**Hand-over note after the customer visit: wire-free robotic lawn mower**

The customer is a garden brand that sells online only. Its buyers own lawns of up to 1,500 m² and don't want to bury a boundary wire. Many lawns lie close to houses and trees, and have toys and pets on them. The mower must find its own way there and return to a charging dock, which is a separate project. The dock's supply gives 4 A.

**What they need**
- 1,500 m² mown within a day, and one hour of mowing per charge on a 24 V class battery. Their wired mowers draw 85 W on average; plan with that.
- Cutting width at least 180 mm. Cutting height set from the app, at least from 25 to 80 mm.
- Slopes of 40%.
- No larger than 720 x 480 x 330 mm and no heavier than 14 kg, so that one person can carry it with one hand, away from the blades.
- It lives outdoors all season and gets hosed down: IPX5.
- EN 50636-2-107. The blades must stand still within 2 s of a lift or a press on the stop control. A touch from any side must stop the cutter before the push reaches 80 N.

**Parcels and returns**
It ships as a parcel with the battery inside, so the pack must stay under 100 Wh. It must be dead in transit and survive rough handling. Owners change blades and battery themselves, without opening anything that keeps water out.

**Volume and price**
20,000 a year. It will sell for about €1,500, so our cost should stay under €450.

**Our shop**
We mould plastics, press and turn metal, and assemble by hand; motors and radio modules are bought. The paint booth takes only small trim, and we can't weld plastic housings.

The designer's answer:

## What the lawn and the parcel ask for

- **Slope.** At 12 kg, a 40% slope (21.8°) pulls back with 12 x 9.81 x 0.371 = 44 N. Rolling resistance of 8% adds 9 N. On a wheel of 123 mm radius, that is 53 / 2 x 0.123 = 3.3 Nm per wheel.
- **Area.** 0.6 m/s x 0.2 m = 432 m²/h. With 30% lost to overlap and turns, about 300 m²/h remain: five hours of mowing for 1,500 m². Five recharges of about 1.5 h, the last one for the next day, bring the day to 12.5 h.
- **Battery.** Six 4 Ah cells hold 6 x 3.6 x 4 = 86 Wh, only just enough for 85 W over an hour. A seventh would make 101 Wh and break the parcel limit.
- **Rough landing.** I take 1.5 times the mower's weight on one wheel, 180 N.

## Choices that set the layout

| Question | Chosen | Rejected, and why |
|---|---|---|
| Driven wheels | Two large wheels in front, two casters behind | Casters in front: a 70 mm wheel would meet every root first |
| Drive | Direct hub motors | Geared motors hold better on a slope, but add a gearbox and its wear to each wheel |
| Blades | Three small pivoted blades | A rigid steel bar of 200 x 40 x 2 carries about 21 J at 3,000 rpm; one pivoted blade carries 0.9 J and swings back |
| Touch sensing | Whole cover floats on four posts | A switch strip on the nose misses the sides and a lift |
| Chassis | Moulded ABS tub | Aluminium of the same wall weighs 2.6 times as much and needs machining; the €450 aim speaks against it |

The 200 mm cutting circle lies 170 mm behind the axle and the caster swivels 330 mm behind it. Height comes from the lift. At the highest cut the guide bushes reach 250 mm above the ground; the dome over them, the satellite antenna and its cover end at about 300 mm.

Satellite positioning alone is weak beside walls and can't see a pet. A time-of-flight camera and its computer therefore sit in a tower at the front. Whether the mower then finds its way and its dock, and spares toys and pets, isn't shown yet and has to be tested.

## Wheels that carry their own motors

Each bought motor, 105 x 16 mm, gives 3.5 Nm rated and 7 Nm peak. Its stator sits on a fixed hollow axle, and the die-cast hub turns on two sealed 6001 bearings. The leads leave through the 6 mm bore.

The axle's weakest section is the O-ring groove, 9.7 mm across and 49 mm inboard of the tyre's middle. There 180 N gives 8.8 Nm, or about 115 MPa; with the motor's 7 Nm on top it is 140 MPa, against a yield of at least 190 MPa for 303 stainless. A steel plate and a tapped strap grip two flats and pass the motor's torque to the tub.

## A cutter that rises 70 mm without letting water in

The motor drives the disc directly: 0.3 Nm x 314 rad/s = 94 W from a 100 W motor. How hot that makes it in its cup, which opens only into the sealed chassis, has to be tested. Each 2.5 g blade pulls outward with about 21 N.

The motor stands in a cup on two 10 mm class rods. A stepper turns a Tr8x2 screw; 150 N needs about 0.14 Nm at 35% efficiency, against 0.25 Nm available. The screw holds the height without a brake. A rubber bellows closes the gap between cup and tub.

The cup is PBT-GF30. It takes up next to no water, so its bushes keep the rods' spacing. A ribbed guard surrounds the blades, 6.4 mm from their tips.

## A cover that feels a touch and a lift

Each post has a coil spring that bends sideways and a plunger that rises. A magnet in the plunger faces a Hall sensor through a 2 mm wall, so the sensor's lead stays inside the seal. Two more magnets and sensors detect the cover's sideways shift.

The snap-on ball joints shouldn't carry the mower. Four pegs of the cover therefore hang through wide eyes in the chassis. The eyes end a bump after about 8 mm. Screwed washers end the lift after 8 mm, and with the pegs they take the chassis's weight at the carrying grip.

A lifted post or the stop key drops the relays of wheels and cutter. A bump drops the cutter's relay.

## Materials and processes at 20,000 a year

This volume pays for moulds and press dies. With no large paint booth, colour is moulded in, which splits the cover into red and grey pieces.

| Pieces | Material | Process, and what it asks |
|---|---|---|
| Hood, panels, shell, skirt, tower, wheel covers, stop key | ASA, for sun | Injection moulding; draft, hidden screws |
| Tub, lid, hatch, display case | ABS | Injection moulding; walls of 2 to 3.5 mm, screwed joints |
| Silver band | ABS | Moulded; the only piece we paint |
| Motor cup / blade guard / disc and caster forks | PBT-GF30 / PP-GF30 / PA6-GF30 | Injection moulding; ribs on thin walls |
| Rims and tyres | PP, TPE | Tyre moulded over the rim |
| Window, lens, light strip | PC | Injection moulding |
| Hub shells and covers | Aluminium A380 | Die casting; seats turned in one chucking |
| Axles, guide rods, caster sleeves | Stainless 303 | Turning |
| Caster stems and pins, blade screws | Stainless 304 | Cold heading |
| Blades | Stainless 420 | Blanked, hardened, ground |
| Lift base, axle clamps and straps | Steel S355, zinc plated | Stamping |
| Heat spreader, camera bracket, cooling plate | Aluminium 5052 | Stamping |
| Bellows, nose buffer | EPDM | Rubber moulding |
| Post studs and caps / plungers / sockets | Acetal / PA6 / TPU | Injection moulding |

Motors, bearings, battery, camera, computer, radio, antenna, display, shaft seals, O-rings and standard screws are bought. Die castings, cold-headed pieces, rubber mouldings, springs, foam pieces and circuit boards must come from outside too, as must hardening, grinding and plating: our shop does none of these.

## Leads that have to move

The cutter's leads make a loop under the dome that rolls through the stroke. The lid's leads have spare loops, so they can be plugged in while the lid is held up. One slack cable feeds the cover through a sealed M12 connector.

## Building it, and opening it again

1. Build the wheels, push their axles into the tub and clamp them.
2. Fit the main switch, casters and charging contacts.
3. Lay in the bellows and screw the lift module down on it.
4. Mount the boards and connect the harness.
5. Plug in the lid with its posts and tower, and close it with 16 screws on a sponge cord squeezed by a third.
6. Fit guard, disc and blades from below.
7. Snap on the cover and screw on its four catch washers.
8. Push in the battery, which plugs itself in, and close the hatch.

Owners reach the blades through three socket-head screws and the battery through eight hatch screws. The lid stays shut, but the hatch has a gasket of its own. A main switch in the floor cuts off the battery for transit.

## Check against the brief

| Target | Verdict |
|---|---|
| 720 x 480 x 330 mm | Met: about 642 x 435 x 300; the rails outside the wheels may take the width up to 480 |
| 14 kg | Met: 12 kg, and the slope below allows 0.9 kg more |
| Cutting width 180 mm | Met: 200 mm |
| Cutting height 25 to 80 mm | Met: 20 to 90 mm |
| One hour per charge | Only just reached by calculation with new cells: 86 Wh / 85 W. To be tested; no reserve for ageing. Cells of 4.5 Ah would give some, at 97 Wh, and must be considered before release |
| Pack under 100 Wh | Met: 86 Wh |
| Dead in transit | Met: the main switch cuts off the battery |
| Carried with one hand, away from the blades | Met: the grip lies about 100 mm behind the cutting circle |
| 1,500 m² in a day | 12.5 h by calculation; to be tested |
| 40% slope | 3.3 of 3.5 Nm rated by calculation, a thin margin that hangs on the rolling resistance and is used up at 12 x 3.5 / 3.26 = 12.9 kg, with all that must still be added included; 7 Nm for short peaks. To be tested, as is the grip. Climbing shifts load to the casters, so the friction that the driven wheels need must first be worked out from the centre of gravity, and weight moved forward if grass gives less |
| Touch from any side under 80 N | On the cover: estimated at 25 to 65 N, to be tested. On the wheels, which stand proud at the sides, and on the tower: missed, as both are fixed to the chassis. On the blade guard: missed too, at about 210 N. The cover needs a rail outside each wheel, within the (480 - 435) / 2 = 22.5 mm left there, and a bow round the tower that spares the camera's view, both clear by more than the 8 mm of a bump |
| Blades still in 2 s | Not shown: estimated at 200 rpm after 1.2 s, which isn't still. The rest of the run-down must be worked out, the brake resistor matched to it, and the stop tested. A lift by the tower or a wheel raises no post and goes unfelt; the chassis needs a tilt and acceleration sensor for it |
| IPX5, a season outdoors, EN 50636-2-107, parcel handling | To be tested, once all that is still missing has been added |
| Owner changes blades and battery without opening a seal | Blades: met. Battery: missed, as its hatch closes on a gasket that has to seat again. Pack and socket must each be watertight, even unplugged, and the socket sealed to the tub softly enough to float and meet the pack, so that the hatch needs no gasket; the cost has to be worked out |
| €450 | Not costed; that must be done before release, with all missing pieces included. The moulded chassis, gearless drive and moulded-in colours serve it |

Trade-offs I accept, save the first and third, which must change:
- There is no parking brake. A stopped mower creeps down a steep slope, and one that is switched off rolls. Each wheel needs a brake whose sprung pin locks the hub whenever the mower stands or loses power. One pin may catch first, so each must hold 44 x 12.9 / 12 x 0.123 = 5.8 Nm; that its release current fits within the 85 W must still be checked.
- The blades end about 117 mm inside the mower's side, and up to 480 / 2 - 100 = 140 mm with the rails, so a strip along walls stays uncut.
- At the lowest cut the guard runs 16 mm above the ground and will strike things. I estimate the blow at 210 N, still to be tested. No sensor feels it, so the guard's rim must spring on its clamped centre, which holds the bellows, and drop the cutter's relay below 80 N. Its travel must end before it meets the blades or the caster wheels, which swing past about 4 mm behind it.
- At 0.6 m/s the mower carries 2.2 J, more than the post springs can take up. The hollow nose buffer and the stops must take the rest; whether pegs and eyes withstand it is still to be calculated.
- At the end of a sideways bump, only about 1 mm remains between cover and tower.

The model that follows still lacks the brakes, the chassis's own lift sensor, the touch sensing on wheels, tower and guard, and the watertight pack and socket. All hold up its release: pack and socket because the tub's mould depends on them, the others because someone can be hurt.

design.py (build123d, millimetres) builds the pieces and their assembly, and ends with product, the parts list, where each made piece names the folder of its shop programs. Its other words: bodies: what moves as one, the first standing still; joins: how the copies of a body hold; joints: a tree, each at 0 in the pose drawn; stops: copies that meet at the end of a range; loops: pins that close a linkage; couples: gears, screws, belts and cables; rolls: how it runs on the floor; springs: their two ends; cables: drawn only; order: each copy with the way it comes from, and how far; show: about six seconds of the product at work; along: threaded on before the wire is fixed; slings: cloth or cord fast to two bodies; yearly: how many are made in a year; spec: the ratings, loads, sizes and flows of such a product; drives: what moves each axis; tools: tool points with their payload; unit: two parts of one bought reducer or screw. Part 1 of 4:

FILE: design.py
"""Wire-free robotic lawn mower: two hub motors in front, two casters behind, a lifting three-blade disc and a sprung cover.
x to the right, +y forward, z up; the drive axle lies over y = 0."""
import math
from functools import cache

from build123d import *


# ---------------------------------------------------------------- mouldings in general
WALL, THIN, BUMPER, HULL = 2.5, 2.0, 3.2, 3.5  # covers, small pieces, shell and skirt, chassis
SEAM = 0.4  # gap between two panels
BOND = 0.1  # glue line
COVE, SMALL_COVE = 1.5, 1  # inside corners of the thick walls and of the thin ones
SHUT_OFF = 3.5  # lean of an edge along which cavity and core shut on each other
GATE_FLAT = 0.7  # a gate's vestige stays under this
BOSS_D, PILOT_D, CLEAR_D = 8.0, 3.1, 4.4  # for 3.9 thread-forming screws
SMALL_BOSS_D, SMALL_PILOT_D, SMALL_CLEAR_D = 6.0, 2.3, 3.3  # for 2.9 thread-forming screws
M3_CLEAR, M4_CLEAR = 3.4, 4.5
PCB, GROMMET_HOLE, TERMINAL_T = 1.6, 12, 0.8

# ---------------------------------------------------------------- cover
# A level is (height at TAIL_Y, fall per mm forward). A plan is the right half's corners (x, y, radius), from the tail on.
TAIL_Y = -400
HOOD_RIM, HOOD_CREASE, DECK = (248, 0.115), (261, 0.09), (238, 0.115)
BAND_TOP, BAND_LOW, SKIRT_TOP = (217, 0.1), (182, 0.09), (190, 0.09)
LIP_LOW, LIP_TOP, LIP_ROOT = (86, 0.16), (118, 0.15), (131, 0.12)
HOOD_PLAN = [(61, -401, 50), (114, -353, 180), (161, -275, 300), (191, -192, 30), (191, -160, 8), (153, -122, 8), (153, 102, 25), (50, 130, 200)]
CREASE_PLAN = [(57, -391, 40), (109, -348, 170), (156, -271, 290), (187, -188, 28), (187, -163, 8), (151, -124, 8), (151, 99, 25), (50, 126, 200)]
CROWN_PLAN, CROWN_Z = [(36, -272, 30), (70, -255, 60), (112, -200, 100), (141, -160, 20), (146, -145, 8), (145, -126, 8), (145, 66, 25), (50, 94, 200)], 300
ROOF = [(-410, 292), (-296, 290), (-182, 285.5), (-67, 277.5), (22, 259.5), (104, 227), (190, 178)]  # the centre line, (y, z)
ROOF_CAMBER = 830  # radius across
BLEND_PLAN, HOOD_EDGE = [(205, -407, 20), (205, -175, 20), (150.5, -85, 90), (150.5, 99, 25), (50, 126, 200)], 10
CROWN_BLEND, RIDGE_BLEND, PAD_BLEND, LIP_BLEND = 20, 4, 7, 7
PAD_FOOT_BLEND, DENT_BLEND, SCREEN_BLEND, SCOOP_BLEND = 6, 2, 1.5, 6
SCOOP_FLOOR = [(85, -370, 0), (215, -370, 0), (215, -128, 0), (113, -170, 9)]  # meets the flank without a blend
SCOOP_MOUTH = [(60, -371, 0), (216, -371, 0), (216, -45, 0), (91, -146, 14)]
SCOOP_LEVEL, SCOOP_DEPTH = (275.5, 0.095, 0.06), 40  # the third figure is the fall outward
PANEL_PLAN, PANEL_END = [(68, -297, 40), (83, 150, 0)], 109
FLAP_PLAN = [(60, -98, 0), (117, -67, 5), (117, 83, 6), (60, 102, 0)]
FLAP_RELIEF = 0.5  # chamfer under the flap's edge, which clears the cove of the hood's land
LAND = WALL + 0.3  # panel and flaps lie this deep in the hood
HOOD_WINDOWS, HOOD_BRIDGE_Y = [[(48, -290, 10), (48, -233, 10)], [(48, -213, 10), (48, -112, 4), (65, -100, 4), (65, 160, 0)]], -223
PANEL_SCREWS, FLAP_SCREWS, WELL_DEPTH = [(59, -235), (62, -125), (74, 62)], [(99, -48), (99, 74)], 13
PAD_Y, PAD_BASE, PAD_TOP, PAD_LEVEL = -172, (128, 124, 46), (102, 100, 36), (309, 0.055)
DENT_PLAN, DENT_DEPTH, DENT_STEP_Y, DENT_WALL, CHEEK_Y = [(55, -103, 30), (59, 160, 0)], 3.5, -4, 24, 0
WALL_PLAN = [(64, -412, 25), (152, -359, 45), (179, -255, 400), (200, -140, 400), (205, 0, 600), (203, 134, 22), (140, 170, 150), (30, 175, 300)]
WALL_Z, WALL_DRAFT = 180, 3
RAMP_PLAN = [(66, -416, 25), (156, -362, 45), (184, -257, 300), (203, -170, 30), (224, -150, 8), (228, -122, 8), (226, 160, 25), (60, 192, 200)]
RAMP_RIBS, RAMP_RIB = [9, 27, 46, 63, 80, 97, 113, 129, 145, 160], (3, 0.8)  # grooves that run fore and aft: x; wide, deep
RAMP_PIP, RAMP_PIP_D = (9, -406, 234), 4  # two studs at the head of the middle grooves
GILLS, GILL_Y, GILL_PITCH, GILL_LEAN = 5, -247, 19, 34  # slanted grooves ahead of the silver band
FENDER_PLAN, FENDER_Z = [(148, -235, 0), (235, -235, 0), (235, 210, 0), (166, 210, 0), (166, -92, 25), (145, -114, 12)], 250
FENDER_SIDES = {  # x: corners (y, z, radius) of the fender's back
    130: [(-240, 40, 0), (210, 40, 0), (168, 182, 150), (110, 258, 30), (-71, 302, 105), (-166, 251, 20), (-240, 250, 0)],
    240: [(-240, 40, 0), (150, 40, 0), (108, 166, 150), (97, 233, 30), (-16, 269, 55), (-95, 222, 20), (-240, 240, 0)]}
FENDER_ROOT = [(188, -181, 240), (149, -153, 245), (190, -199, 224)]  # the slanted joint with the hood
FENDER_EDGE, FENDER_DRAFT = 5, 3
ARCH = [(-144, 30, 0), (141, 30, 0), (134.5, 150, 100), (103, 232, 25), (-30, 266, 60), (-96, 222, 150), (-137, 160, 0), (-141, 158, 0)]
ARCH_X, ARCH_Z, NOSE_LOW = 154.5, 190, 60  # the deck's edge clears the hub's screws at the end of the bump stroke
DECK_PLAN, NOSE_NOTCH = [(50, -379, 30), (95, -339, 100), (139, -266, 200), (160, -205, 20), (131, -140, 20), (131, 84, 15), (50, 108, 20)], (62, 112)
COVER_SCREWS = [(96, -353), (141, -284), (168, -210)]  # through skirt, light strip and shell into the hood
BRIDGE_Y, BRIDGE_W, SPRUE_HOLE = -48, 24, 10  # ties the two sides of the deck
SHELL_TOWERS = [(134, -85, 242), (134, -4, 230), (126, 86, 203)]
LIP_PLAN = [(70, -434, 260), (144, -407, 85), (190, -310, 25), (179, -262, 20), (202, -120, 0)]
WAIST_PLAN = [(62, -404, 240), (127, -379.5, 60), (163, -303, 100), (175, -262, 100), (198, -120, 0)]
SKIRT_HEM = [(-308, 10, 0), (-100, 10, 0), (-100, 210, 0), (-135, 210, 0), (-142, 80, 0), (-255, 82, 0), (-305, 70, 0)]
SKIRT_WINDOW = [(70, -366, 6), (84, -334, 10), (126, -300, 10), (131, -260, 10), (155, -222, 10), (176, -110, 0)]
GRIP_PLAN, GRIP_FLOOR, GRIP_BLEND, LABEL_FIELD = [(81, -419, 16), (78, -375, 6)], 124, 3, (5, 0.4)  # the field for the warning label: margin, deep
BAND_THICK, BAND_END = 4, (-259, -217)
BAND_FORK, FORK_DEPTH = [(-394, 196, 0), (-352, 185, 0), (-272, 177, 2), (-246, 192, 2), (-352, 202, 0), (-394, 206, 0)], 2.6  # a recess of one depth
STRIP_END, KERB_END = -274, -186
BUFFER_PLAN, BUFFER_Z, BUFFER_END = [(211, 100, 0), (211, 137, 24), (135, 194, 150), (30, 206, 300)], (63, 101), 136
BUFFER_WALL, BUFFER_CELLS, BUFFER_PITCH = 3.5, 9, 36
GUARD_AT, GUARD_YAW, GUARD_PITCH = (194, -183, 96), 9, 6
GUARD_FOOT, GUARD_FACE, GUARD_DEEP = [(-68, -23, 2), (42, -20, 3), (42, 23, 3), (-36, 19, 6)], [(-50, -19, 2), (38, -16, 3), (38, 15, 3), (-32, 12, 5)], 11
INSERT_SIZE, INSERT_HIGH, GUARD_SCREW, GUARD_FIELD = (68, 19, 2), 4, 22, (2.2, 0.5)  # the sunk field round the insert: margin, deep
SCREEN_AT, SCREEN_TILT = (0, -349, 274.2), 18.5
SCREEN_PLAN, SCREEN_SUNK = [(56, -37, 7), (43, 34, 5)], 4
GLASS, GLASS_Y, KEY_SIZE, KEY_Y, KEY_PITCH = (69, 43, 1), 5, (15, 10, 1), -26, 17.6
KEY_TAIL = (8, 1.2, 0, -KEY_PITCH / 2, KEY_Y)  # slot for the keypad's ribbon, sealed by the key over it
DISPLAY_BOARD, DISPLAY_HOLES, DISPLAY_DROP, DISPLAY_BOARD_Y = (90, 56, 3), [(41, -24), (41, -3)], 9, -2
CASE_RIM, CASE_FLOOR, CASE_DEEP, CASE_WELL = [(59.5, -43, 10), (46, 35.5, 8)], [(57.5, -35, 10), (45.6, 35, 8)], 21, 2.4
CASE_GASKET, CASE_GAP, CASE_LEADS = (1.5, 3.2), 1, {"main": (12, 5.5), "stop": (8, 3), "light": (8, 3)}  # gasket: thick, wide; leads: hole, cable
STOP_Y, STOP_SIZE, STOP_TOP, STOP_SEAT, STOP_FLOOR, STOP_TRAVEL, STOP_SCREW = -265, (66, 35, 8), 298, 283, 261, 4, 42
STOP_FLANGE, HOLDER_T, HOLDER_W, HOLDER_RIBS = 1.5, 3, 27, (33, 10.5)
STOP_TIP, STOP_GUIDE = 264, 290  # the stem's end at rest, and the mouth of its guide
DISPLAY_PLUGS = {"main": (0, 21), "stop": (16, 21), "light": (-16, 21), "screen": (-22, -20), "keys": (14, -20)}
BUZZER_AT, VENT_HOLE, VENT_PATCH = (-33, 19), 8, (19, 0.6)
HALL_BOARD, HALL_HOLE, HALL_PLUG = (52, 18, 2), 22, (10, 4.5)
LIGHT_BOARD, LIGHT_HOLE, LIGHT_PLUG, TAIL_LIGHT = (60, 12, 2), 26, (0, 1.5), (-389, 241)

# ---------------------------------------------------------------- tower
APRON_DROP, APRON = 17, (96, 116, 6, 0, 40)  # its sides clear the panel's cheeks at the end of the bump stroke
TOWER_SIDE = [(30, 160, 0), (200, 160, 0), (200, 249, 0), (134, 255, 22), (64, 222, 0), (30, 205, 0)]
TOWER_PLANS = {160: [(30, 20, 0), (48, 200, 0)], 265: [(12, 20, 0), (43, 200, 0)]}
TOWER_FRONT, TOWER_FOOT, TOWER_EDGE = 161, 172, 8
TOWER_SCREWS = [(60, 0), (60, 80)]

WINDOW_PLAN, WINDOW_DEEP, WINDOW_BULGE, BULGE_DEEP = [(44.5, -40, 3), (37.5, 42, 8)], 18, (78, 44, 8, 0, -11), 28
HEAD_LIGHT, LENS = (24, 7), (40, 7, 1.5, 0, 26)
CAMERA_BODY, CAMERA_EYES, BAFFLE, BAFFLE_T = 22, [(-17, 12, 4), (0, 8, 2), (17, 12, 4)], (60, 26, 4), 7  # eyes: x, across, high
SPREADER, SPREADER_T = [(68, -20, 6), (68, 92, 6), (47, 106, 4), (47, 160.3, 1)], 2
COMPUTER, COMPUTER_HOLES, TOWER_HOLE_Y = (66, 60, 3, 0, 24), [(29, -2), (29, 50)], 85
CABLE_SEAL_D, TOWER_LEADS = 22, [(-3, 4), (4, 3)]  # x and diameter of the two leads that pass the seal
CAMERA_Z, BRACKET_Y, BRACKET_W, BRACKET_T, CAMERA_SCREW, BRACKET_SCREW = 199, 160, 52, 2, 18, (17, 146)

# ---------------------------------------------------------------- chassis
TUB_PLAN, TUB_RIM, TRAY_Z, TUB_DRAFT = [(78, -354, 20), (131, -295, 40), (131, 120, 30)], 152, 112, 1.5
BELLY, BELLY_Z = (184, 152, 16, 0, 36), 73
SEAL_GROOVE, SEAL_CORD, FLANGE_OUT = (5, 3), 4.5, 7.5  # the groove: wide, deep
LID_Z, LID_TOP = TUB_RIM + SEAL_GROOVE[1], 167
LID_SCREWS = [(87, -359, -55), (142, -270, 0), (142, -190, 0), (142, -110, 0), (142, -40, 0), (142, 45, 0), (130, 119, 45), (60, 131, 90)]  # x, y and the way that the wall faces
LID_BOSS, LID_RIB, LID_TONGUE = (8.6, 15), 2.6, 3
LID_BEAM = (-345.5, 140, 60, 78)  # the rib along the tail: y, its lower edge, and half its length there and at the rim
LID_LOCATORS, LOCATOR_PLAY = [(131, -230, 0), (131, -70, 0), (20, 120, 90), (20, -354, -90)], 0.2
DOME, DOME_TOP = (128, 142, 24, 0, -151), 261
BAY_Y, BATTERY, BAY_TOP, BATTERY_PLUG = 34, (134, 76, 26), 101, (-35, 22)
BATTERY_NOSE, DOCKING, DOCKING_Z, DOCKING_SCREW, DOCKING_FLOAT = (16, 6, 8), (22, 11, 1), 110, 16, 0.5  # the blade plug of the pack, and its socket in the roof of the bay
HATCH, GASKET_T, GASKET_GAP, PAD_T = (178, 120, 10), 3, 2, 2
HATCH_SCREWS = [(x, BAY_Y + y) for x in (-81, 0, 81) for y in (-51, 0, 51) if x or y]
MAIN_BOARD, MAIN_Y, MAIN_Z, MAIN_HOLES = (150, 104, 3), 34, 116, [(x, y) for x in (-57, 0, 57) for y in (-31, 31)]
MAIN_PLUGS = {"battery": (-35, 45), "thermistor": (-21, 46), "tower": (5, 46), "charge": (35, 44), "cutter phases": (30, -44), "cutter Hall": (47, -46), "cover": (12, -46), "radio": (-12, -46),
              "lift": (-30, -46), "home": (-43, -46), "switch": (-35, 25), "front bump": (69, 20), "rear bump": (-69, 20),
              **{f"{side} {name}": (sign * x, y) for side, sign in (("right", 1), ("left", -1))
                 for name, x, y in (("phases", 67, -10), ("Hall", 69, -26), ("front post", 69, 8), ("rear post", 69, -42))}}
RADIO, RADIO_Z, RADIO_HOLES = (60, 70, 2, 0, -275), 124, [(25, -305), (25, -245)]
CONTACT_X, CONTACT_Z, CONTACT_T, CONTACT_W, CONTACT_REACH, CONTACT_HOLES = 25, 130, 1.2, 20, 40, (11, 23)
CONTACT_SLEEVE, CONTACT_RING, CONTACT_RECESS = (4.2, 6), (6, 1.5), (9.8, 1.15)  # brass sleeve: bore, outside; O-ring: bore, cord; its recess: across, deep
ANTENNA_D, ANTENNA_H, ANTENNA_PCD, ANTENNA_RING = 64, 15, 44, (52, 2)
COVER_SOCKET, COVER_SOCKET_H, COVER_PLUG_TOP, VENT_AT = (30, -300), 14, 40, (-40, -300)
SWITCH_AT, SWITCH_D, SWITCH_H, FINGER_HOLE = (0, -332), 20, 28, 26

# ---------------------------------------------------------------- cover posts, heights from the pocket's floor
POSTS, POST_Z, POCKET_D, POCKET_H, CAP_SCREW = [(100, -262), (98, 45)], 148, 27, 24, 24
PLUNGER_R, PLUNGER_FOOT, PLUNGER_H, STEM_D, SPIGOT_D, SPIGOT_L, COVER_LIFT = 13, 3, 34, 12, 10, 8, 8
STUD_Z, BALL_Z, BALL_D, STUD_NECK, COVER_BUMP = 66, 78, 11, 7, 8
SPRING_GRIP, SPRING_NECK = 0.3, (9.9, 2.3)  # each spigot opens the bend spring's coils, and the last coil snaps into its neck: across, long
MAGNET, MAGNET_SEAT = (6, 3), 6.1  # disc magnet 6 x 3, with a glue line
SOCKET_TOP, SOCKET_SCREW = 225, 17
HALL_DROP = 4.5  # from the pocket's floor to the board's face

# ---------------------------------------------------------------- catches and bump sensors
# Four pegs of the cover hang through wide eyes of the chassis. The eye ends the bump stroke; a washer under it ends the lift and carries the mower.
NOSE_CATCH, TAIL_CATCH, CATCH_D, CATCH_EYE, CATCH_WASHER = (92, 144), (45, -388), 9, 25.7, (5.3, 30, 1.5)
EAR_PLAN, EAR_GUSSETS = [(66, 122, 0), (118, 114, 0), (118, 161, 20), (66, 161, 4)], [(67.5, 118, 156), (116.5, 113, 144)]  # gussets: x, from y, to y
BUMP_SENSORS, BUMP_MAGNET, BUMP_MAGNET_Z, BUMP_BOARD_Z, BUMP_PIP = [(82, 103), (-58, -328)], (8, 4), 169.5, 162.5, 172.5

# ---------------------------------------------------------------- drive wheels; heights along the axle, outward from HUB_X
WHEEL_R, TREAD_R, RIM_R, COVER_R = 123, 113, 107.5, 108
HUB_X, TYRE_FROM, TYRE_W = 168, 7, 34
LUGS, LUG_ANGLE, LUG_FOOT, LUG_TIP = 10, 23, 9, 3.5
STAR_ARMS, STAR_ANGLE = 5, 84
STAR_OUT, STAR_IN = [(102, 21, 12), (66, 24, 3)], [(92, 13, 9), (47, 16, 1.5)]  # (along the arm, across, radius) at its tip and root
COVER_LOW, COVER_HIGH, COVER_FLAT, DISH_R, HUB_CAP_R, DIMPLE_R = 44, 47.5, 42, 41, 31, 58
BOLT_R, FLANGE_R, WEB_Z, WEB_T = 70, 75, 12, 3
HUB_BORE, HUB_WALL, HUB_W, HUB_PLATE, HUB_EDGE = 118, 3.5, 36, 3, 0.5
AXLE_D, AXLE_BODY, AXLE_BORE, AXLE_FROM, AXLE_FLAT = 12, 15.05, 6, -62, 1.5
AXLE_SHANK, SEAL_LAND_Z, AXLE_SLIP, WAVE_WASHER = 11.9, -10, 11.98, (12.2, 16.5, 1)  # the outer bearing slides on its journal, against a wave washer
HUB_BEARING, INNER_BEARING_Z, OUTER_BEARING_Z = (12, 28, 8), -2, 24  # 6001-2RS
STATOR_D, STATOR_BORE, STATOR_Z, STATOR_W = 105, 15, 10, 16
CLAMP_X, CLAMP_SIZE, CLAMP_T, CLAMP_SCREW = 115, (16, 54, 3), 3, 20
STRAP_SIZE, STRAP_T, STRAP_SCREW = (16, 30, 3), 4, 9

# ---------------------------------------------------------------- casters
CASTER_AT, CASTER_R, CASTER_W, TRAIL = (66, -330), 35, 24, 25
CASTER_BEARING, CASTER_LOW, CASTER_HIGH = (8, 22, 7), 103, 133  # 608-2RS
SLEEVE_D, SLEEVE_TAPER, SLEEVE_BORE = 28, 0.5, 19.5
KEEPER_PLAN, KEEPER_T, KEEPER_SCREW = [(66, -78, 14), (98, -19, 16), (98, 19, 16)], 2, 23
FORK_FOOT, FORK_TOP, FORK_GAP, FORK_LEG, PIN_D = 26, 96.5, 27, 3.5, 6

# ---------------------------------------------------------------- cutter, heights from the blades' underside
CUTTER_Y, CUT_HEIGHT, CUT_RANGE, CUT_CIRCLE = -170, 55, (20, 90), 200
BLADES, BLADE, BLADE_PIVOT, SHOULDER_D, SHOULDER_L = 3, (35, 18, 0.6), 72, 6, 1.1
DISC_R, DISC_Z, DISC_CROWN, HUB_SCREW_R = 88, 1, 6, 11
CUTTER_HUB_Z, CUTTER_HUB_D, CUTTER_HUB_H, SHAFT_D, SHAFT_FLAT = 8.5, 32, 14, 8, 0.5
GUARD_R, GUARD_Z, CUP_Z, CUP_TOP, CUP_R, MOTOR_SCREW_R = 109, 24, 28, 140, 29.5, 21.5
GUARD_LOW, GUARD_SEAT_R, COMB, GUARD_RIBS = -4, 27, range(30, 151, 10), range(165, 376, 30)  # the last two are angles
COOLER_D, COOLER_T, SPACER = 64, 2, (4.2, 7)
MOTOR_D, MOTOR_L, MOTOR_RING, CUP_BORE = 52, 58, (51, 1.5), 54.4
COLLAR_R, COLLAR_T, BELLOWS_T, BELLOWS_GAP = 45, 3, 2, 1.6
COLLAR_GAP, COLLAR_WEB_DROP = 2.3, 5  # the collar's rim under the lift base, and its webs under the rim
BELLOWS_BEAD, BELLOWS_SPIGOT = (1.4, 0.4, 1.2), (1.6, 1, 2.5)  # two rings under the upper flange: wide at root and tip, high
BASE_Z, BASE_T, TIE_T, BASE_SCREWS = 149, 3, 2, [(47, -38), (46, 72)]  # this and the next four lines from the cutter's axis
ROD_AT, ROD_D, ROD_SPIGOT, GUIDE_L, BUSH_D = (30, 48), 10, (7, 2.7), 28, 14
LEAD_AT, LEAD, STEPPER, STEPPER_HOLE = 70, 2, (42, 33), 15.5  # NEMA 17 face
CUP_RIB_X, CUP_RIB_T, CUP_RIB = 31.5, 3, [(40, 19), (32, 19), (-6, 0)]  # from each bush to the cup's wall: corners (y, high) of its back
HOME_AT, REED_AT = (-47, 18), (-47, 25)  # the magnet comes down over one blade of the reed
ROD_L = GUIDE_L + CUT_RANGE[1] - CUT_RANGE[0]
GUIDE_Z = BASE_Z + BASE_T - CUT_RANGE[0]


# ================================================================ shapes that many pieces use
def tan(degrees):
    return math.tan(math.radians(degrees))


def polar(r, degrees):
    return r * math.cos(math.radians(degrees)), r * math.sin(math.radians(degrees))


def both(half):
    """A whole outline, counter-clockwise, from its right half."""
    return [*half, *((-x, y, r) for x, y, r in reversed(half))]


def pairs(points):
    return [(side * x, *rest) for x, *rest in points for side in (1, -1)]


def oblong(w, h, r, x=0, y=0):
    return [(x + a * w / 2, y + b * h / 2, r) for a, b in ((1, -1), (1, 1), (-1, 1), (-1, -1))]


def inset(corners, d):
    """The outline moved inward by d."""
    out = []
    for before, here, after in zip(corners[-1:] + corners[:-1], corners, corners[1:] + corners[:1]):
        p = Vector(*here[:2])
        a, b = (p - Vector(*before[:2])).normalized(), (Vector(*after[:2]) - p).normalized()
        p += Vector(-a.Y - b.Y, a.X + b.X) * (d / (1 + a.dot(b)))
        out.append((p.X, p.Y, max(here[2] - math.copysign(1, a.cross(b).Z) * d, 0.6) if here[2] else 0))
    return out


def outline(points, radii):
    """A closed wire through points of one plane, with its corners rounded."""
    turns = []
    for before, p, after, r in zip(points[-1:] + points[:-1], points, points[1:] + points[:1], radii):
        a, b = (before - p).normalized(), (after - p).normalized()
        half = math.radians(a.get_angle(b)) / 2
        reach = min(r / math.tan(half), 0.49 * (before - p).length, 0.49 * (after - p).length)
        turns.append((p + a * reach, p + (a + b).normalized() * reach * (1 - math.sin(half)) / math.cos(half), p + b * reach) if r else (p, None, p))
    edges = []
    for (start, middle, end), following in zip(turns, turns[1:] + turns[:1]):
        edges += [Edge.make_three_point_arc(start, middle, end)] if middle is not None else []
        edges.append(Edge.make_line(end, following[0]))
    return Wire(edges)


def height(level, y, x=0):
    z, fall, outward = (*level, 0)[:3] if isinstance(level, tuple) else (level, 0, 0)
    return z - fall * (y - TAIL_Y) - outward * x


def ring(corners, level, d=0, drop=0):
    """A plan laid on a level, d inward and drop lower."""
    corners = inset(corners, d)
    return outline([Vector(x, y, height(level, y, x) - drop) for x, y, r in corners], [c[2] for c in corners])


def side_ring(corners, x, d=0):
    """An outline (y, z, radius) stood up at x."""
    corners = inset(corners, d)
    return outline([Vector(x, y, z) for y, z, r in corners], [c[2] for c in corners])


def skin(*rings):
    """The solid through these rings."""
    return Solid.make_loft(list(rings), ruled=True)


def tapered(corners, z0, z1, draft=0, d=0, at=None):
    """A prism from z0 to z1 that narrows upward by draft (downward if negative); its plan holds at the height "at", or at z0."""
    at = z0 if at is None else at
    return skin(*(ring(corners, z, d + (z - at) * tan(draft)) for z in (z0, z1)))


def across(corners, x0, x1):
    return skin(side_ring(corners, x0), side_ring(corners, x1))


def under(level, drop=0):
    """All that lies under a level."""
    return across([(-500, -50, 0), (300, -50, 0), (300, height(level, 300) - drop, 0), (-500, height(level, -500) - drop, 0)], -300, 300)


def peg(x, y, z0, z1, d, draft=0.5):
    """A round peg, d across at z0, that narrows toward z1 (widens if draft is negative)."""
    base = Plane((x, y, z0), z_dir=(0, 0, z1 - z0))
    if not draft:
        return Solid.make_cylinder(d / 2, abs(z1 - z0), base)
    return Solid.make_cone(d / 2, d / 2 - abs(z1 - z0) * tan(draft), abs(z1 - z0), base)


def turned(profile):
    """A solid of revolution about z from corners (r, z)."""
    return Solid.revolve(Face(Wire.make_polygon([(r, 0, z) for r, z in profile])), 360, Axis.Z)


def boss(x, y, z0, z1, small=False):
    """A screw boss from its free end at z0 to its root at z1."""
    return peg(x, y, z0, z1, SMALL_BOSS_D if small else BOSS_D, -0.6)


def pilot(x, y, z0, z1, small=False):
    """The cored hole in which a screw forms its thread, from its mouth at z0."""
    return peg(x, y, z0, z1, SMALL_PILOT_D if small else PILOT_D, 0.5)


def bore(x, y, z0, z1, d):
    return peg(x, y, z0, z1, d, 0)


def magnet_boss(x, y, root):
    """Hangs from the cover over a bump sensor; the magnet is bonded into its mouth."""
    d, high = BUMP_MAGNET
    return peg(x, y, BUMP_MAGNET_Z, root + 1.5, d + 4.4, -1).cut(bore(x, y, BUMP_MAGNET_Z, BUMP_MAGNET_Z + high, d + 2 * BOND), peg(x, y, BUMP_MAGNET_Z, root + 2, d - 1))


def along_wall(points):
    """A frame at each (x, y, way) and at its mirror image; its x points out of the wall."""
    return [Pos(side * x, y) * Rot(0, 0, way if side > 0 else 180 - way) for x, y, way in points for side in (1, -1)]


def pierced(corners, t, holes):
    """A flat piece; holes: (places, diameter)."""
    with BuildPart() as plate:
        with BuildSketch():
            add(Face(ring(corners, 0)))
            for points, d in holes:
                with Locations(points):
                    Circle(d / 2, mode=Mode.SUBTRACT)
        extrude(amount=t)
    return plate.part


def creases(part, where, least=20, inside=False):
    """The sharp edges of a part whose middles pass the test "where"; with inside, only its inside corners."""
    sides = {}
    for face in part.faces():
        for edge in face.edges():
            sides.setdefault(edge, []).append(face)
    sharp = lambda p, a, b: a.get_angle(b) > least and (not inside or part.is_inside(p + (a - b) * 0.1))
    return [edge for edge, faces in sides.items() if len(faces) == 2 and where(edge @ 0.5) and sharp(edge @ 0.5, *(face.normal_at(edge @ 0.5) for face in faces))]


def coves(part, where=lambda p: True, least=20):
    return creases(part, where, least, inside=True)


def twin(shape):
    return [shape, shape.mirror(Plane.YZ)]


def cut(*shapes):
    add(list(shapes), mode=Mode.SUBTRACT)


def keep(shape):
    add(shape, mode=Mode.INTERSECT)


# ================================================================ the cover's outer bodies; with w, the room inside them
@cache
def roof(drop=0):
    """All that lies under the cambered top, lowered by drop."""
    grid = [[Vector(x, y, z - drop - x * x / (2 * ROOF_CAMBER)) for x in range(-210, 211, 70)] for y, z in ROOF]
    return Solid.extrude(Face.make_surface_from_array_of_points(grid, tol=0.01, min_deg=3, max_deg=3), (0, 0, -200))


def top_of(body, x, y):
    return round(max(p.Z for p, normal in body.find_intersection_points(Axis((x, y, 0), (0, 0, 1)))), 1)


def into_roof(shape, x, y, drop):
    """The shape cut off along the roof's slope at (x, y), drop under it."""
    point, normal = max(roof().find_intersection_points(Axis((x, y, 0), (0, 0, 1))), key=lambda hit: hit[0].Z)
    return shape.split(Plane(point - Vector(0, 0, drop), z_dir=normal * normal.Z), Keep.BOTTOM)


def scoop(w=0):
    return skin(ring(SCOOP_FLOOR, SCOOP_LEVEL, -0.6 * w, w), ring(SCOOP_MOUTH, SCOOP_LEVEL, -1.35 * w, -SCOOP_DEPTH))


SCREEN = Location(SCREEN_AT, (SCREEN_TILT, 0, 0))


def screen_prism(d):
    """The display's outline, d inward, drawn straight up through the hood."""
    plan = [(x, SCREEN_AT[1] + y * math.cos(math.radians(SCREEN_TILT)), r) for x, y, r in both(SCREEN_PLAN)]
    return tapered(plan, 240, 300, -1.5, d, 268)


def hood_blend(w):
    """The round edge along the wheels and the nose."""
    with BuildPart() as body:
        add(tapered(both(BLEND_PLAN), 140, 305, 2, w, 250))
        keep(roof(1.05 * w - 0.5))
        fillet(creases(body.part, lambda p: p.Z > 200 and abs(p.Z - top_of(roof(1.05 * w - 0.5), p.X, p.Y)) < 0.2), HOOD_EDGE - w)
    return body.part


@cache
def hood_form(w=0):
    with BuildPart() as body:
        plan = both(HOOD_PLAN)
        add(skin(ring(plan, 150 - w, w - 3), ring(plan, HOOD_RIM, 1.15 * w), ring(both(CREASE_PLAN), HOOD_CREASE, 0.9 * w, 0.75 * w), ring(both(CROWN_PLAN), CROWN_Z, w, 0.7 * w)))
        keep(roof(1.05 * w))
        keep(hood_blend(w))
        cut(*twin(scoop(w)))
        if not w:
            fillet(creases(body.part, lambda p: abs(p.X) < 1 and -320 < p.Y < -280, 5), CROWN_BLEND)
            fillet(creases(body.part, lambda p: 80 < abs(p.X) < 92 and p.Y < -200 and p.Z > 270), RIDGE_BLEND)
            on_floor = lambda p: abs(p.X) > 80 and p.Y < -120 and abs(p.Z - height(SCOOP_LEVEL, p.Y, abs(p.X))) < 0.1
            at_wall = lambda p: ring(SCOOP_FLOOR, SCOOP_LEVEL).distance_to((abs(p.X), p.Y, p.Z)) < 0.05
            fillet(creases(body.part, lambda p: on_floor(p) and at_wall(p), 5), SCOOP_BLEND)
        elif w == WALL:
            fillet(creases(body.part, lambda p: p.Z > 260 and abs(p.Z - top_of(roof(1.05 * w), p.X, p.Y)) < 0.1, 30), COVE)
    return body.part


@cache
def hood_body(w=0):
    with BuildPart() as body:
        add(hood_form(w))
        lands = tapered(both(PANEL_PLAN), 190, 310, -0.6, -w, 270).fuse(*twin(tapered(FLAP_PLAN, 192, 308, -0.6, -w, 250)))
        cut(lands - roof(LAND + 1.05 * w))
        cut(screen_prism(-1.5 - w) & SCREEN * tapered(oblong(200, 200, 0), -SCREEN_SUNK - w, 30))
        if not w:
            on_screen = Plane(SCREEN).to_local_coords
            fillet(creases(body.part, lambda p: abs(p.X) < 60 and abs(on_screen(p).Y) < 41 and on_screen(p).Z > 1 - SCREEN_SUNK, 40), SCREEN_BLEND)
            fillet(coves(body.part, least=60), SMALL_COVE)
    return body.part


def fender_root(d=0):
    """The slanted plane on which hood and fender meet; its normal points forward."""
    a, b, c = map(Vector, FENDER_ROOT)
    return Plane(a, z_dir=(c - a).cross(b - a)).offset(d)


@cache
def fender(w=0):
    with BuildPart() as body:
        add(skin(*(side_ring(corners, x, 1.08 * w) for x, corners in FENDER_SIDES.items())))
        keep(tapered(FENDER_PLAN, 45, 310, FENDER_DRAFT, w, FENDER_Z))
        fillet(creases(body.part, lambda p: p.X < 175 and p.Z > 90 and p.Y > -225), FENDER_EDGE - w)
        split(bisect_by=fender_root(w))
    return body.part


@cache
def ramp(w=0):
    """The ribbed slope from the band up to the deck that carries the hood."""
    return skin(ring(both(RAMP_PLAN), 20, -8), ring(both(RAMP_PLAN), BAND_TOP, 0, 3 + 1.5 * w), ring(both(HOOD_PLAN), DECK, 0.5 * w - 1, w))


@cache
def shell_wall(d=0):
    return tapered(both(WALL_PLAN), 50 - d, 305, WALL_DRAFT, d, WALL_Z)


@cache
def shell_form(w=0):
    with BuildPart() as body:
        add([ramp(w), *twin(fender(w))])
        keep(shell_wall(w))
        fillet(creases(body.part, lambda p: abs(p.X) > 185 and p.Y > -175 and p.Z > height(DECK, p.Y) + 8), FENDER_EDGE - w)
    return body.part


def shell_room():
    """The room inside the shell, its corners rounded under the deck and where nose and tail take a blow."""
    below_deck = lambda p: height(DECK, p.Y) - BUMPER - p.Z
    with BuildPart() as room:
        add(shell_form(BUMPER))
        fillet(creases(room.part, lambda p: p.Y < -200 and abs(below_deck(p)) < 0.05), COVE)
        fillet(creases(room.part, lambda p: -200 < p.Y < -140 and below_deck(p) < -5, 45), SMALL_COVE)
        for wide, y in ((320, 230), (400, -380)):
            zone = tapered(oblong(wide, 200, 0, y=y), 0, 300)
            with BuildPart(mode=Mode.PRIVATE) as end:
                add(room.part & zone)
                fillet(creases(end.part, lambda p: p.Z > 140 and below_deck(p) > 2 and abs(p.X) < wide / 2 - 1 and abs(p.Y - y) < 99), COVE)
            cut(zone)
            add(end.part)
    return room.part


@cache
def tower_form(w=0):
    with BuildPart() as body:
        add(across(inset(TOWER_SIDE, w), -60, 60))
        keep(skin(*(ring(both(plan), z, w) for z, plan in TOWER_PLANS.items())))
        fillet(creases(body.part, lambda p: p.Z > 200 and abs(p.X) > 10 and 40 < p.Y < 190), TOWER_EDGE - w)
    return body.part


def strip_end(d=0):
    """All that lies d or more ahead of the light strip's slanted ends."""
    return across([(STRIP_END - 4 + d, 215, 0), (200, 160, 0), (200, 260, 0), (STRIP_END + 10 + d, 260, 0)], -220, 220)


def kerb():
    """Closes the gap under the hood's rim between the light strip and the fenders."""
    plan = both(HOOD_PLAN)
    wall = skin(ring(plan, DECK, -0.2, 1), ring(plan, HOOD_RIM, 0.3, SEAM)) - skin(ring(plan, DECK, 3, 2), ring(plan, HOOD_RIM, 2.5, -1))
    return (wall & strip_end(SEAM) & shell_wall(0.3)).split(Plane.XZ.offset(-KERB_END))


@cache
def shell_body():
    with BuildPart() as body:
        add(shell_form())
        slope = tapered(both(WALL_PLAN), 195, 245, -1, 4.5, 215) - tapered(both(HOOD_PLAN), 190, 250, 1, -2.5, 230) - Pos(0, 0, -RAMP_RIB[1]) * ramp()
        cut(Compound([tapered(oblong(RAMP_RIB[0], 180, 0, x, -330), 194, 246, -1, 0, 225) for x in RAMP_RIBS + [-x for x in RAMP_RIBS]]) & slope)
        lean = lambda y: [(y, height(BAND_LOW, y) + 4, 0), (y + 3, height(BAND_LOW, y) + 4, 0), (y + 3 + GILL_LEAN, height(BAND_LOW, y) + 26, 0), (y + GILL_LEAN, height(BAND_LOW, y) + 26, 0)]
        gills = Compound([across(lean(GILL_Y + k * GILL_PITCH), 170, 215) for k in range(GILLS)]).cut(shell_wall(0.6))
        cut(*twin(gills))
        towers = [peg(x, y, z, height(DECK, y) - 2, 13, -2.5) for x, y, z in pairs(SHELL_TOWERS)]
        add(kerb())
        on_deck = lambda p: abs(p.Z - height(DECK, p.Y)) < 0.1
        inside_kerb = lambda p: p.Y > STRIP_END + 2 and ring(both(HOOD_PLAN), DECK).distance_to(p) > 2
        fillet(coves(body.part, lambda p: on_deck(p) and inside_kerb(p) and p.Y < -100, 60), SMALL_COVE)  # roots of kerb and fenders
        add([peg(x, y, z, z - 7, RAMP_PIP_D, -6) for x, y, z in pairs([RAMP_PIP])])
        add([*towers, *(boss(x, TAIL_LIGHT[0], TAIL_LIGHT[1], 235.5, True) for x in (LIGHT_HOLE, -LIGHT_HOLE))])
        fillet(coves(body.part, lambda p: any(math.hypot(p.X - x, p.Y - y) < 9 for x, y, z in pairs(SHELL_TOWERS))), COVE)
    return body.part


def shell_trims():
    """What the shell leaves open: under the band, under the nose, and the wheel arches."""
    band = across([(-460, 20, 0), (-60, 20, 0), (-60, height(BAND_LOW, -60), 0), (-460, height(BAND_LOW, -460), 0)], -250, 250)
    inner_side = Plane((ARCH_X, 0, ARCH_Z), z_dir=(1, 0, -tan(SHUT_OFF)))
    return [band, under(NOSE_LOW), *twin(across(ARCH, ARCH_X - 15, 260).split(inner_side))]


def nose_notch():
    return tapered(oblong(2 * NOSE_NOTCH[0], 110, 0, y=145), NOSE_NOTCH[1], 200, -SHUT_OFF)


NOSE_PEG_Z, TAIL_PEG_Z = LID_Z - HULL - COVER_LIFT, CASTER_LOW - KEEPER_T - COVER_LIFT


@cache
def shell_moulding():
    """Band, ribbed slope, both fenders and the nose bumper in one moulding, with a deck for the hood."""
    with BuildPart() as shell:
        add(shell_body())
        cut(shell_room())
        cut(*(peg(x, y, z - WALL, height(DECK, y) - 5, 9, -2.5) for x, y, z in pairs(SHELL_TOWERS)))
        add([boss(x, TAIL_LIGHT[0], 231, 235.5, True) for x in (LIGHT_HOLE, -LIGHT_HOLE)])
        for trim in shell_trims():
            cut(trim)
        window = tapered(both(DECK_PLAN), 165, 245, 1, 0, 200)
        bridge = tapered(oblong(300, BRIDGE_W, 0, y=BRIDGE_Y), 160, 250, -1, 0, 200), peg(0, BRIDGE_Y, 250, 160, BRIDGE_W + 10, 1)
        cut(window.cut(*bridge, *(peg(x, y, 250, 160, 27, -1) for x, y, *z in pairs(COVER_SCREWS + SHELL_TOWERS)), peg(*BUMP_SENSORS[0], 250, 160, 19, -1)))
        add([magnet_boss(*BUMP_SENSORS[0], height(DECK, BUMP_SENSORS[0][1]) - BUMPER), *(peg(x, y, NOSE_PEG_Z, 167.8, CATCH_D, -0.6) for x, y in pairs([NOSE_CATCH]))])
        cut(*(pilot(x, y, NOSE_PEG_Z, 165.5) for x, y in pairs([NOSE_CATCH])))
        cut(nose_notch())
        cut(*(bore(x, y, 190, 250, CLEAR_D) for x, y, *z in pairs(COVER_SCREWS + SHELL_TOWERS)))
        cut(*(pilot(x, TAIL_LIGHT[0], TAIL_LIGHT[1], 230, True) for x in (LIGHT_HOLE, -LIGHT_HOLE)))
    return shell.part


def make_shell():
    with BuildPart() as shell:
        add(shell_moulding())
        cut(bore(0, BRIDGE_Y, 185, 210, SPRUE_HOLE))
    return shell.part


def well_floor(x, y):
    return top_of(roof(), x, y) - WELL_DEPTH


def well(x, y, w=0):
    """A pocket in the hood's land for a boss of panel or flap, w larger all round."""
    return tapered(oblong(7.5, 7.5, 3, x, y), well_floor(x, y) - w, well_floor(x, y) + WELL_DEPTH + 6, -1.5, -w)


def socket_screws():
    """The rear sockets lie lengthwise, the front ones across."""
    return [(x + d * (y > 0), y + d * (y < 0)) for x, y in pairs(POSTS) for d in (SOCKET_SCREW, -SOCKET_SCREW)]


def hood_trims(d=0):
    """What is left open of the hood's body, d larger: under its rim, at the fenders, under panel and display."""
    root = tapered(FENDER_PLAN, 140, 310, FENDER_DRAFT, -SEAM - d, FENDER_Z).split(fender_root(-SEAM - d))
    return [under(HOOD_RIM, -d), *twin(root), *(tapered(both(plan), 145, 300, 0.6, -d, 270) for plan in HOOD_WINDOWS),
            screen_prism(4 - d) & SCREEN * tapered(oblong(200, 200, 0), -15, 30)]


@cache
def hood_moulding():
    inner = lambda x, y: top_of(hood_body(WALL), x, y)
    with BuildPart() as hood:
        add(hood_body())
        cut(hood_body(WALL))
        cut(*hood_trims())
        fillet(coves(hood.part, lambda p: p.Y < -170 and p.Z < 265 and scoop(WALL).distance_to((abs(p.X), p.Y, p.Z)) < 0.01), COVE)  # under the scoops
        seats = [(x, y, z, False) for x, y, z in pairs(SHELL_TOWERS)] + [(x, y, SOCKET_TOP, True) for x, y in socket_screws()]
        bosses = [boss(x, y, z, inner(x, y) + 8, small) - pilot(x, y, z, min(inner(x, y) - 1, z + 24), small) for x, y, z, small in seats]
        bosses += [boss(x, y, 205, inner(x, y) + 8) - pilot(x, y, height(DECK, y) - 1, inner(x, y) - 1) - under(DECK, -THIN * (y < STRIP_END)) for x, y in pairs(COVER_SCREWS)]
        add(Compound(bosses) & hood_body(1.2))
        add([into_roof(well(x, y, THIN), x, y, LAND + 1.2) for x, y in pairs(PANEL_SCREWS + FLAP_SCREWS)])
        cut(*(well(x, y) for x, y in pairs(PANEL_SCREWS + FLAP_SCREWS)))
        cut(*(bore(x, y, well_floor(x, y) - 4, well_floor(x, y) + 1, SMALL_CLEAR_D) for x, y in pairs(PANEL_SCREWS + FLAP_SCREWS)))
    return hood.part


def make_hood():
    with BuildPart() as hood:
        add(hood_moulding())
        cut(bore(0, HOOD_BRIDGE_Y, 270, 295, SPRUE_HOLE))
    return hood.part


def inlay_bosses(points):
    """Bosses that reach down from a panel into the hood's wells."""
    return [into_roof(boss(x, y, well_floor(x, y), 300, True), x, y, 1.2) for x, y in points]


def inlay_pilots(points):
    return [pilot(x, y, well_floor(x, y), well_floor(x, y) + 9.5, True) for x, y in points]


STOP_PLAN = oblong(*STOP_SIZE, y=STOP_Y)


@cache
def panel_body(w=0):
    with BuildPart() as body:
        add(skin(ring(oblong(*PAD_BASE, y=PAD_Y), PAD_LEVEL, 0.6 * w - 3, 17 + w), ring(oblong(*PAD_TOP, y=PAD_Y), PAD_LEVEL, 0.4 * w + 1, w)))
        fillet(body.faces().sort_by(Axis.Z)[-1].edges(), PAD_BLEND - w)
        add(roof(w))
        cut(tapered(both(DENT_PLAN), 150, 300, -3, -w, 270) - roof(DENT_DEPTH + w))
        if not w:
            on_roof = lambda p: abs(p.Z - top_of(roof(), p.X, p.Y)) < 0.3
            fillet(creases(body.part, lambda p: abs(p.X) < 70 and abs(p.Y - PAD_Y) < 65 and on_roof(p), 10), PAD_FOOT_BLEND)
            fillet(creases(body.part, lambda p: abs(p.X) < 62 and -105 < p.Y < 165 and on_roof(p), 30), DENT_BLEND)
            add(skin(ring(STOP_PLAN, 287, -7), ring(STOP_PLAN, 290.5, -2)))
    return body.part


def panel_slot(d=0):
    """The opening over the tower's apron."""
    return tapered(both([(DENT_PLAN[0][0] + 1, DENT_STEP_Y, 3), (DENT_PLAN[1][0] - 1, 165, 0)]), 150, 300, -0.6, d, 240)


def ahead_of(y, drop):
    """All that lies ahead of a face which leans back and passes y, drop under the roof."""
    edge = lambda z: (y - (z - top_of(roof(drop), 0, y)) * tan(SHUT_OFF), z, 0)
    return across([edge(150), (200, 150, 0), (200, 300, 0), edge(300)], -120, 120)


def panel_end():
    return ahead_of(PANEL_END, WALL)


def cheek_room():
    """The two cheeks beside the apron lie in this."""
    return ahead_of(CHEEK_Y, DENT_DEPTH + WALL) - roof(DENT_WALL)


def make_centre_panel():
    """Grey panel with the antenna pad, the stop key's collar and the dent that leads to the tower."""
    with BuildPart() as panel:
        add(panel_body())
        keep(tapered(both(PANEL_PLAN), 190, 310, -0.6, SEAM, 270))
        cheeks = tapered(both([(DENT_PLAN[0][0] + 3, DENT_STEP_Y, 0), (DENT_PLAN[1][0] + 1, 170, 0)]), 148, 302, -0.6, 0, 240) & cheek_room()
        extras = [cheeks, tapered(STOP_PLAN, STOP_SEAT, 295, -1, -2.3), *(boss(x, STOP_Y, STOP_FLOOR, 295, True) for x in (STOP_SCREW, -STOP_SCREW))]
        cut(panel_body(WALL).cut(*extras))
        add(inlay_bosses(pairs(PANEL_SCREWS)))
        cut(panel_slot())
        cut(panel_end())
        cut(tapered(STOP_PLAN, STOP_SEAT - 1, 300, 0.5, -0.4))
        clear_of_bosses = lambda p: all(math.hypot(p.X - x, p.Y - y) > 4 for x, y in pairs([*PANEL_SCREWS, (STOP_SCREW, STOP_Y)]))
        fillet(coves(panel.part, lambda p: clear_of_bosses(p) and p.Z > top_of(roof(), p.X, p.Y) - DENT_DEPTH - 0.2, 45), SMALL_COVE)
        cut(*inlay_pilots(pairs(PANEL_SCREWS)), *(pilot(x, STOP_Y, STOP_FLOOR, 285, True) for x in (STOP_SCREW, -STOP_SCREW)))
    return panel.part


def flap_body():
    return (roof() & tapered(FLAP_PLAN, 192, 308, -0.6, SEAM, 250)) - tapered(both(PANEL_PLAN), 190, 310, 0, -0.1, 270)


def make_right_flap():
    """Service cover let into the hood beside the centre panel."""
    with BuildPart() as flap:
        add(flap_body())
        cut(roof(WALL))
        chamfer(min(flap.faces(), key=lambda face: face.normal_at().Z).edges(), FLAP_RELIEF)
        add(inlay_bosses(FLAP_SCREWS))
        cut(*inlay_pilots(FLAP_SCREWS))
    return flap.part


def make_left_flap():
    return mirror(make_right_flap(), Plane.YZ)


GUARD = Pos(GUARD_AT) * Rot(0, 0, -GUARD_YAW) * Rot(0, -2, 0) * Location(Plane.YZ) * Rot(0, 0, -GUARD_PITCH)


def grip_pocket(w):
    with BuildPart() as pocket:
        add(tapered(both(GRIP_PLAN), GRIP_FLOOR - w, 200, -2, -w))
        fillet(pocket.edges().group_by(Axis.Z)[0], GRIP_BLEND + w)
        if not w:
            add(tapered(both(GRIP_PLAN), GRIP_FLOOR - LABEL_FIELD[1], GRIP_FLOOR + 1, -5, LABEL_FIELD[0]))
    return pocket.part


@cache
def skirt_form(w=0):
    lip, waist = both(LIP_PLAN), both(WAIST_PLAN)
    with BuildPart() as body:
        add(skin(ring(lip, 30 - w, w - 4), ring(lip, LIP_TOP, w, 0.8 * w), ring(waist, LIP_ROOT, w, 0.8 * w), ring(waist, SKIRT_TOP, 6 + w, w)))
        for level, radius in ((LIP_TOP, LIP_BLEND - w), (LIP_ROOT, LIP_BLEND - 1 + w)):
            fillet([edge for edge in body.edges() if (edge @ 0.5).Y < -130 and abs((edge @ 0.5).Z - height(level, (edge @ 0.5).Y) + 0.8 * w) < 0.01], radius)
        cut(grip_pocket(w))
        if w == BUMPER:
            fillet(creases(body.part, lambda p: abs(p.Z - height(SKIRT_TOP, p.Y) + w) < 0.05), COVE)
        add(twin(GUARD * tapered([(-60, -60, 0), (55, -60, 0), (55, 19, 0), (-34, 16, 0)], -14 - w, -w, 20, 0.6 * w, -w)))
    return body.part


def skirt_towers(w=0):
    """Hollow posts that reach up to the shell's deck."""
    return [peg(x, y, height(DECK, y) - (BUMPER + 3.2 if w else 0), height(SKIRT_TOP, y) - 2 - w, 13.4 - 1.8 * w, -1.8) & under(DECK, BUMPER) for x, y in pairs(COVER_SCREWS)]


@cache
def skirt_body():
    with BuildPart() as body:
        add([skirt_form(), *skirt_towers()])
        fillet(coves(body.part, lambda p: abs(p.Z - height(SKIRT_TOP, p.Y)) < 0.1), COVE)
    return body.part

def guard_pins(reach=4):
    """Holes for the right guard's screws, drawn straight sideways."""
    return [Pos((GUARD * Pos(x, 0, -BUMPER / 2)).position) * Rot(0, 90, 0) * bore(0, 0, -3, reach, 5) for x in (GUARD_SCREW, -GUARD_SCREW)]


def skirt_trims(d=0):
    x, y = BUMP_SENSORS[1]
    tongue = tapered(oblong(22, 60, 10, x, y - 20), 149, 201, -0.6, d, 180)  # carries the bump magnet
    return [under(LIP_LOW, -d), across(inset(SKIRT_HEM, -d), -230, 230), tapered(both(SKIRT_WINDOW), 150, 200, 0.6, -d, 180) - tongue]


def tail_peg(x, y):
    """Hangs from the grip's floor, on four gussets."""
    root = GRIP_FLOOR - BUMPER + 0.5
    gussets = [skin(ring(oblong(*foot, 0, x, y), CASTER_LOW + 3), ring(oblong(*head, 0, x, y), root)) for foot, head in (((8, 1.7), (22, 2)), ((1.7, 8), (2, 22)))]
    return peg(x, y, TAIL_PEG_Z, root, CATCH_D, -0.6).fuse(*gussets) - pilot(x, y, TAIL_PEG_Z, root + 1)


def make_skirt():
    """Lower shell round the tail: bumper lip, waist and the pocket of the carrying grip."""
    with BuildPart() as skirt:
        add(skirt_body())
        cut(skirt_form(BUMPER))
        cut(*skirt_towers(WALL))
        for trim in skirt_trims():
            cut(trim)
        add([magnet_boss(*BUMP_SENSORS[1], height(SKIRT_TOP, BUMP_SENSORS[1][1]) - BUMPER), *(tail_peg(x, y) for x, y in pairs([TAIL_CATCH]))])
        cut(*(bore(x, y, 200, 240, CLEAR_D) for x, y in pairs(COVER_SCREWS)))
        cut(*(hole for pin in guard_pins() for hole in twin(pin)))
    return skirt.part


def guard_body():
    with BuildPart() as body:
        add(skin(ring(GUARD_FOOT, 0), ring(GUARD_FOOT, 5, 0.4), ring(GUARD_FACE, GUARD_DEEP)))
        cut(tapered(GUARD_FACE, GUARD_DEEP - GUARD_FIELD[1], GUARD_DEEP + 0.5, -30, GUARD_FIELD[0]))
        cut(tapered(oblong(*INSERT_SIZE), GUARD_DEEP - 1, 15, -1, -0.3))
    return body.part


def make_right_side_guard():
    """Keeps feet from the blades. z points outward."""
    with BuildPart() as guard:
        add(guard_body())
        add(tapered(oblong(1, 7, 0, GUARD_FOOT[1][0] - 0.5), 0, THIN, 0.6))  # land for the gate, toward the wheel
        cut(skin(ring(GUARD_FOOT, -1, 2.2), ring(GUARD_FOOT, 4.5, 2.6), ring(GUARD_FACE, GUARD_DEEP - 3, 0.6)))
        add([peg(x, 0, 0, GUARD_DEEP - 2, 12, -1) for x in (GUARD_SCREW, -GUARD_SCREW)])
        cut(*(peg(x, 0, 1.5, GUARD_DEEP, 8.4, -1) for x in (GUARD_SCREW, -GUARD_SCREW)))
        cut(*(bore(x, 0, -1, 2, CLEAR_D) for x in (GUARD_SCREW, -GUARD_SCREW)))
    return guard.part


def make_left_side_guard():
    return mirror(make_right_side_guard(), Plane.YZ)


def make_guard_insert():
    with BuildPart() as insert:
        add(tapered(oblong(*INSERT_SIZE), GUARD_DEEP - 1, GUARD_DEEP + INSERT_HIGH, 2))
        chamfer(insert.edges().group_by(Axis.Z)[-1], 0.8)
        cut(tapered(oblong(*INSERT_SIZE), GUARD_DEEP - 2, GUARD_DEEP + INSERT_HIGH - THIN, 2, THIN))
        add([boss(x, 0, 1.5, GUARD_DEEP + INSERT_HIGH - 1) for x in (GUARD_SCREW, -GUARD_SCREW)])
        cut(*(pilot(x, 0, 1.5, GUARD_DEEP + INSERT_HIGH - THIN) for x in (GUARD_SCREW, -GUARD_SCREW)))
    return insert.part


def band_side():
    low, top = lambda y: height(BAND_LOW, y), lambda y: height(BAND_TOP, y) - 1.5
    return [(-440, low(-440), 0), (BAND_END[0], low(BAND_END[0]), 0), (BAND_END[1], top(BAND_END[1]), 0), (-440, top(-440), 0)]


def make_silver_band():
    """Trim round the tail, forked at both ends; held by acrylic tape."""
    with BuildPart() as band:
        add(shell_wall(-BAND_THICK))
        keep(across(band_side(), -220, 220))
        fillet(creases(band.part, lambda p: abs(p.Z - height(BAND_TOP, p.Y) + 1.5) < 0.1 and p.Y < BAND_END[1] - 5), 2.4)
        cut(shell_wall(-BOND))
        cut(across(BAND_FORK, -215, 215) - shell_wall(FORK_DEPTH - BAND_THICK))
    return band.part


def make_light_strip():
    """Light guide under the hood's rim, clamped by four ears."""
    plan = both(HOOD_PLAN)
    with BuildPart() as strip:
        add(skin(ring(plan, DECK, -0.4), ring(plan, HOOD_RIM, 0, 0.2)))
        ears = [tapered(oblong(13, 40, 6.3, y=-13), 200, 250).rotate(Axis.Z, math.copysign(angle, x)).moved(Pos(x, y)) & under(DECK, -THIN)
                for (x, y), angle in zip(pairs(COVER_SCREWS[:2]), (42, 42, 45, 45))]
        cut(skin(ring(plan, DECK, 2.9, 1), ring(plan, HOOD_RIM, 2.4, -1)).cut(*ears))
        cut(strip_end())
        cut(*(bore(x, y, 200, 250, CLEAR_D) for x, y in pairs(COVER_SCREWS[:2])))
    return strip.part


def buffer_body(w=0):
    return tapered(both(BUFFER_PLAN), BUFFER_Z[0] + w, BUFFER_Z[1] - w, WALL_DRAFT, w, sum(BUFFER_Z) / 2)


def buffer_cells(w=BUFFER_WALL):
    """Pockets that open toward the shell, between ribs; w is the wall round them."""
    cells = [tapered(oblong(BUFFER_PITCH - w, 80, 0, (k - (BUFFER_CELLS - 1) / 2) * BUFFER_PITCH, 180), 0, 200) for k in range(BUFFER_CELLS)]
    return Compound(cells) & buffer_body(w)


def make_nose_buffer():
    """Hollow rubber bumper. It is the foremost point, 17 ahead of the camera's window, and takes up the blow after the bump stroke."""
    with BuildPart() as buffer:
        add(buffer_body())
        chamfer(buffer.edges().group_by(Axis.Z)[0] + buffer.edges().group_by(Axis.Z)[-1], 2.2)
        cut(shell_wall(-BOND))
        cut(buffer_cells())
        split(bisect_by=Plane.XZ.offset(-BUFFER_END), keep=Keep.BOTTOM)
    return buffer.part


# ---------------------------------------------------------------- display, about the middle of its face
def make_display_bezel():
    with BuildPart() as bezel:
        add(tapered(both(SCREEN_PLAN), BOND - SCREEN_SUNK, THIN - SCREEN_SUNK, 1))
        add([peg(x, y, -SCREEN_SUNK - DISPLAY_DROP, 1 - SCREEN_SUNK, 5.4, -0.6) for x, y in pairs(DISPLAY_HOLES)])
        cut(tapered(oblong(*GLASS, y=GLASS_Y), -5, 0, -1, -0.15), tapered(oblong(*KEY_TAIL), -5, 0, -1))
        cut(*(pilot(x, y, -SCREEN_SUNK - DISPLAY_DROP, 0.7 - SCREEN_SUNK, True) for x, y in pairs(DISPLAY_HOLES)))
    return bezel.part


def make_screen():
    """Colour display module with its cover glass."""
    with BuildPart() as screen:
        add(tapered(oblong(*GLASS, y=GLASS_Y), -SCREEN_SUNK, THIN - SCREEN_SUNK))
        add(tapered(oblong(GLASS[0] + 4, GLASS[1] + 2, 1, y=GLASS_Y), -SCREEN_SUNK - 3.5, -SCREEN_SUNK))
    return screen.part


def make_key_strip():
    """Four flat keys on one foil, stuck on the bezel's face."""
    face = THIN - SCREEN_SUNK
    with BuildPart() as keys:
        add(tapered(oblong(3 * KEY_PITCH, 1.5, 0, y=KEY_Y), face, face + 0.25))
        add([tapered(oblong(*KEY_SIZE, (k - 1.5) * KEY_PITCH, KEY_Y), face, face + 0.6) for k in range(4)])
    return keys.part


CASE_LAND, CASE_POST = -SCREEN_SUNK - WALL, -SCREEN_SUNK - DISPLAY_DROP - PCB  # the hood's underside, the board's lower face
CASE_TOP, CASE_LOW = CASE_LAND - CASE_GAP, CASE_LAND - CASE_GAP - CASE_DEEP
CASE_WAYS = {name: (-DISPLAY_PLUGS[name][0], DISPLAY_PLUGS[name][1] + DISPLAY_BOARD_Y) for name in CASE_LEADS}
SOUND_PORT = (-BUZZER_AT[0], BUZZER_AT[1] + DISPLAY_BOARD_Y)


def case_body(w=0):
    with BuildPart() as body:
        add(skin(ring(both(CASE_FLOOR), CASE_LOW + w, w), ring(both(CASE_RIM), CASE_TOP + 0.1 * w, w)))
        fillet(body.edges().group_by(Axis.Z)[0], SMALL_COVE + THIN - w)
        cut(*(peg(x, y, CASE_POST - CASE_WELL * (1 - w / THIN), CASE_LOW - 1, 6.2 + 1.3 * w, -1) for x, y in pairs(DISPLAY_HOLES)))
        fillet(creases(body.part, lambda p: p.Z < CASE_LOW + w + 0.1), SMALL_COVE + 0.5 * (THIN - w))
    return body.part
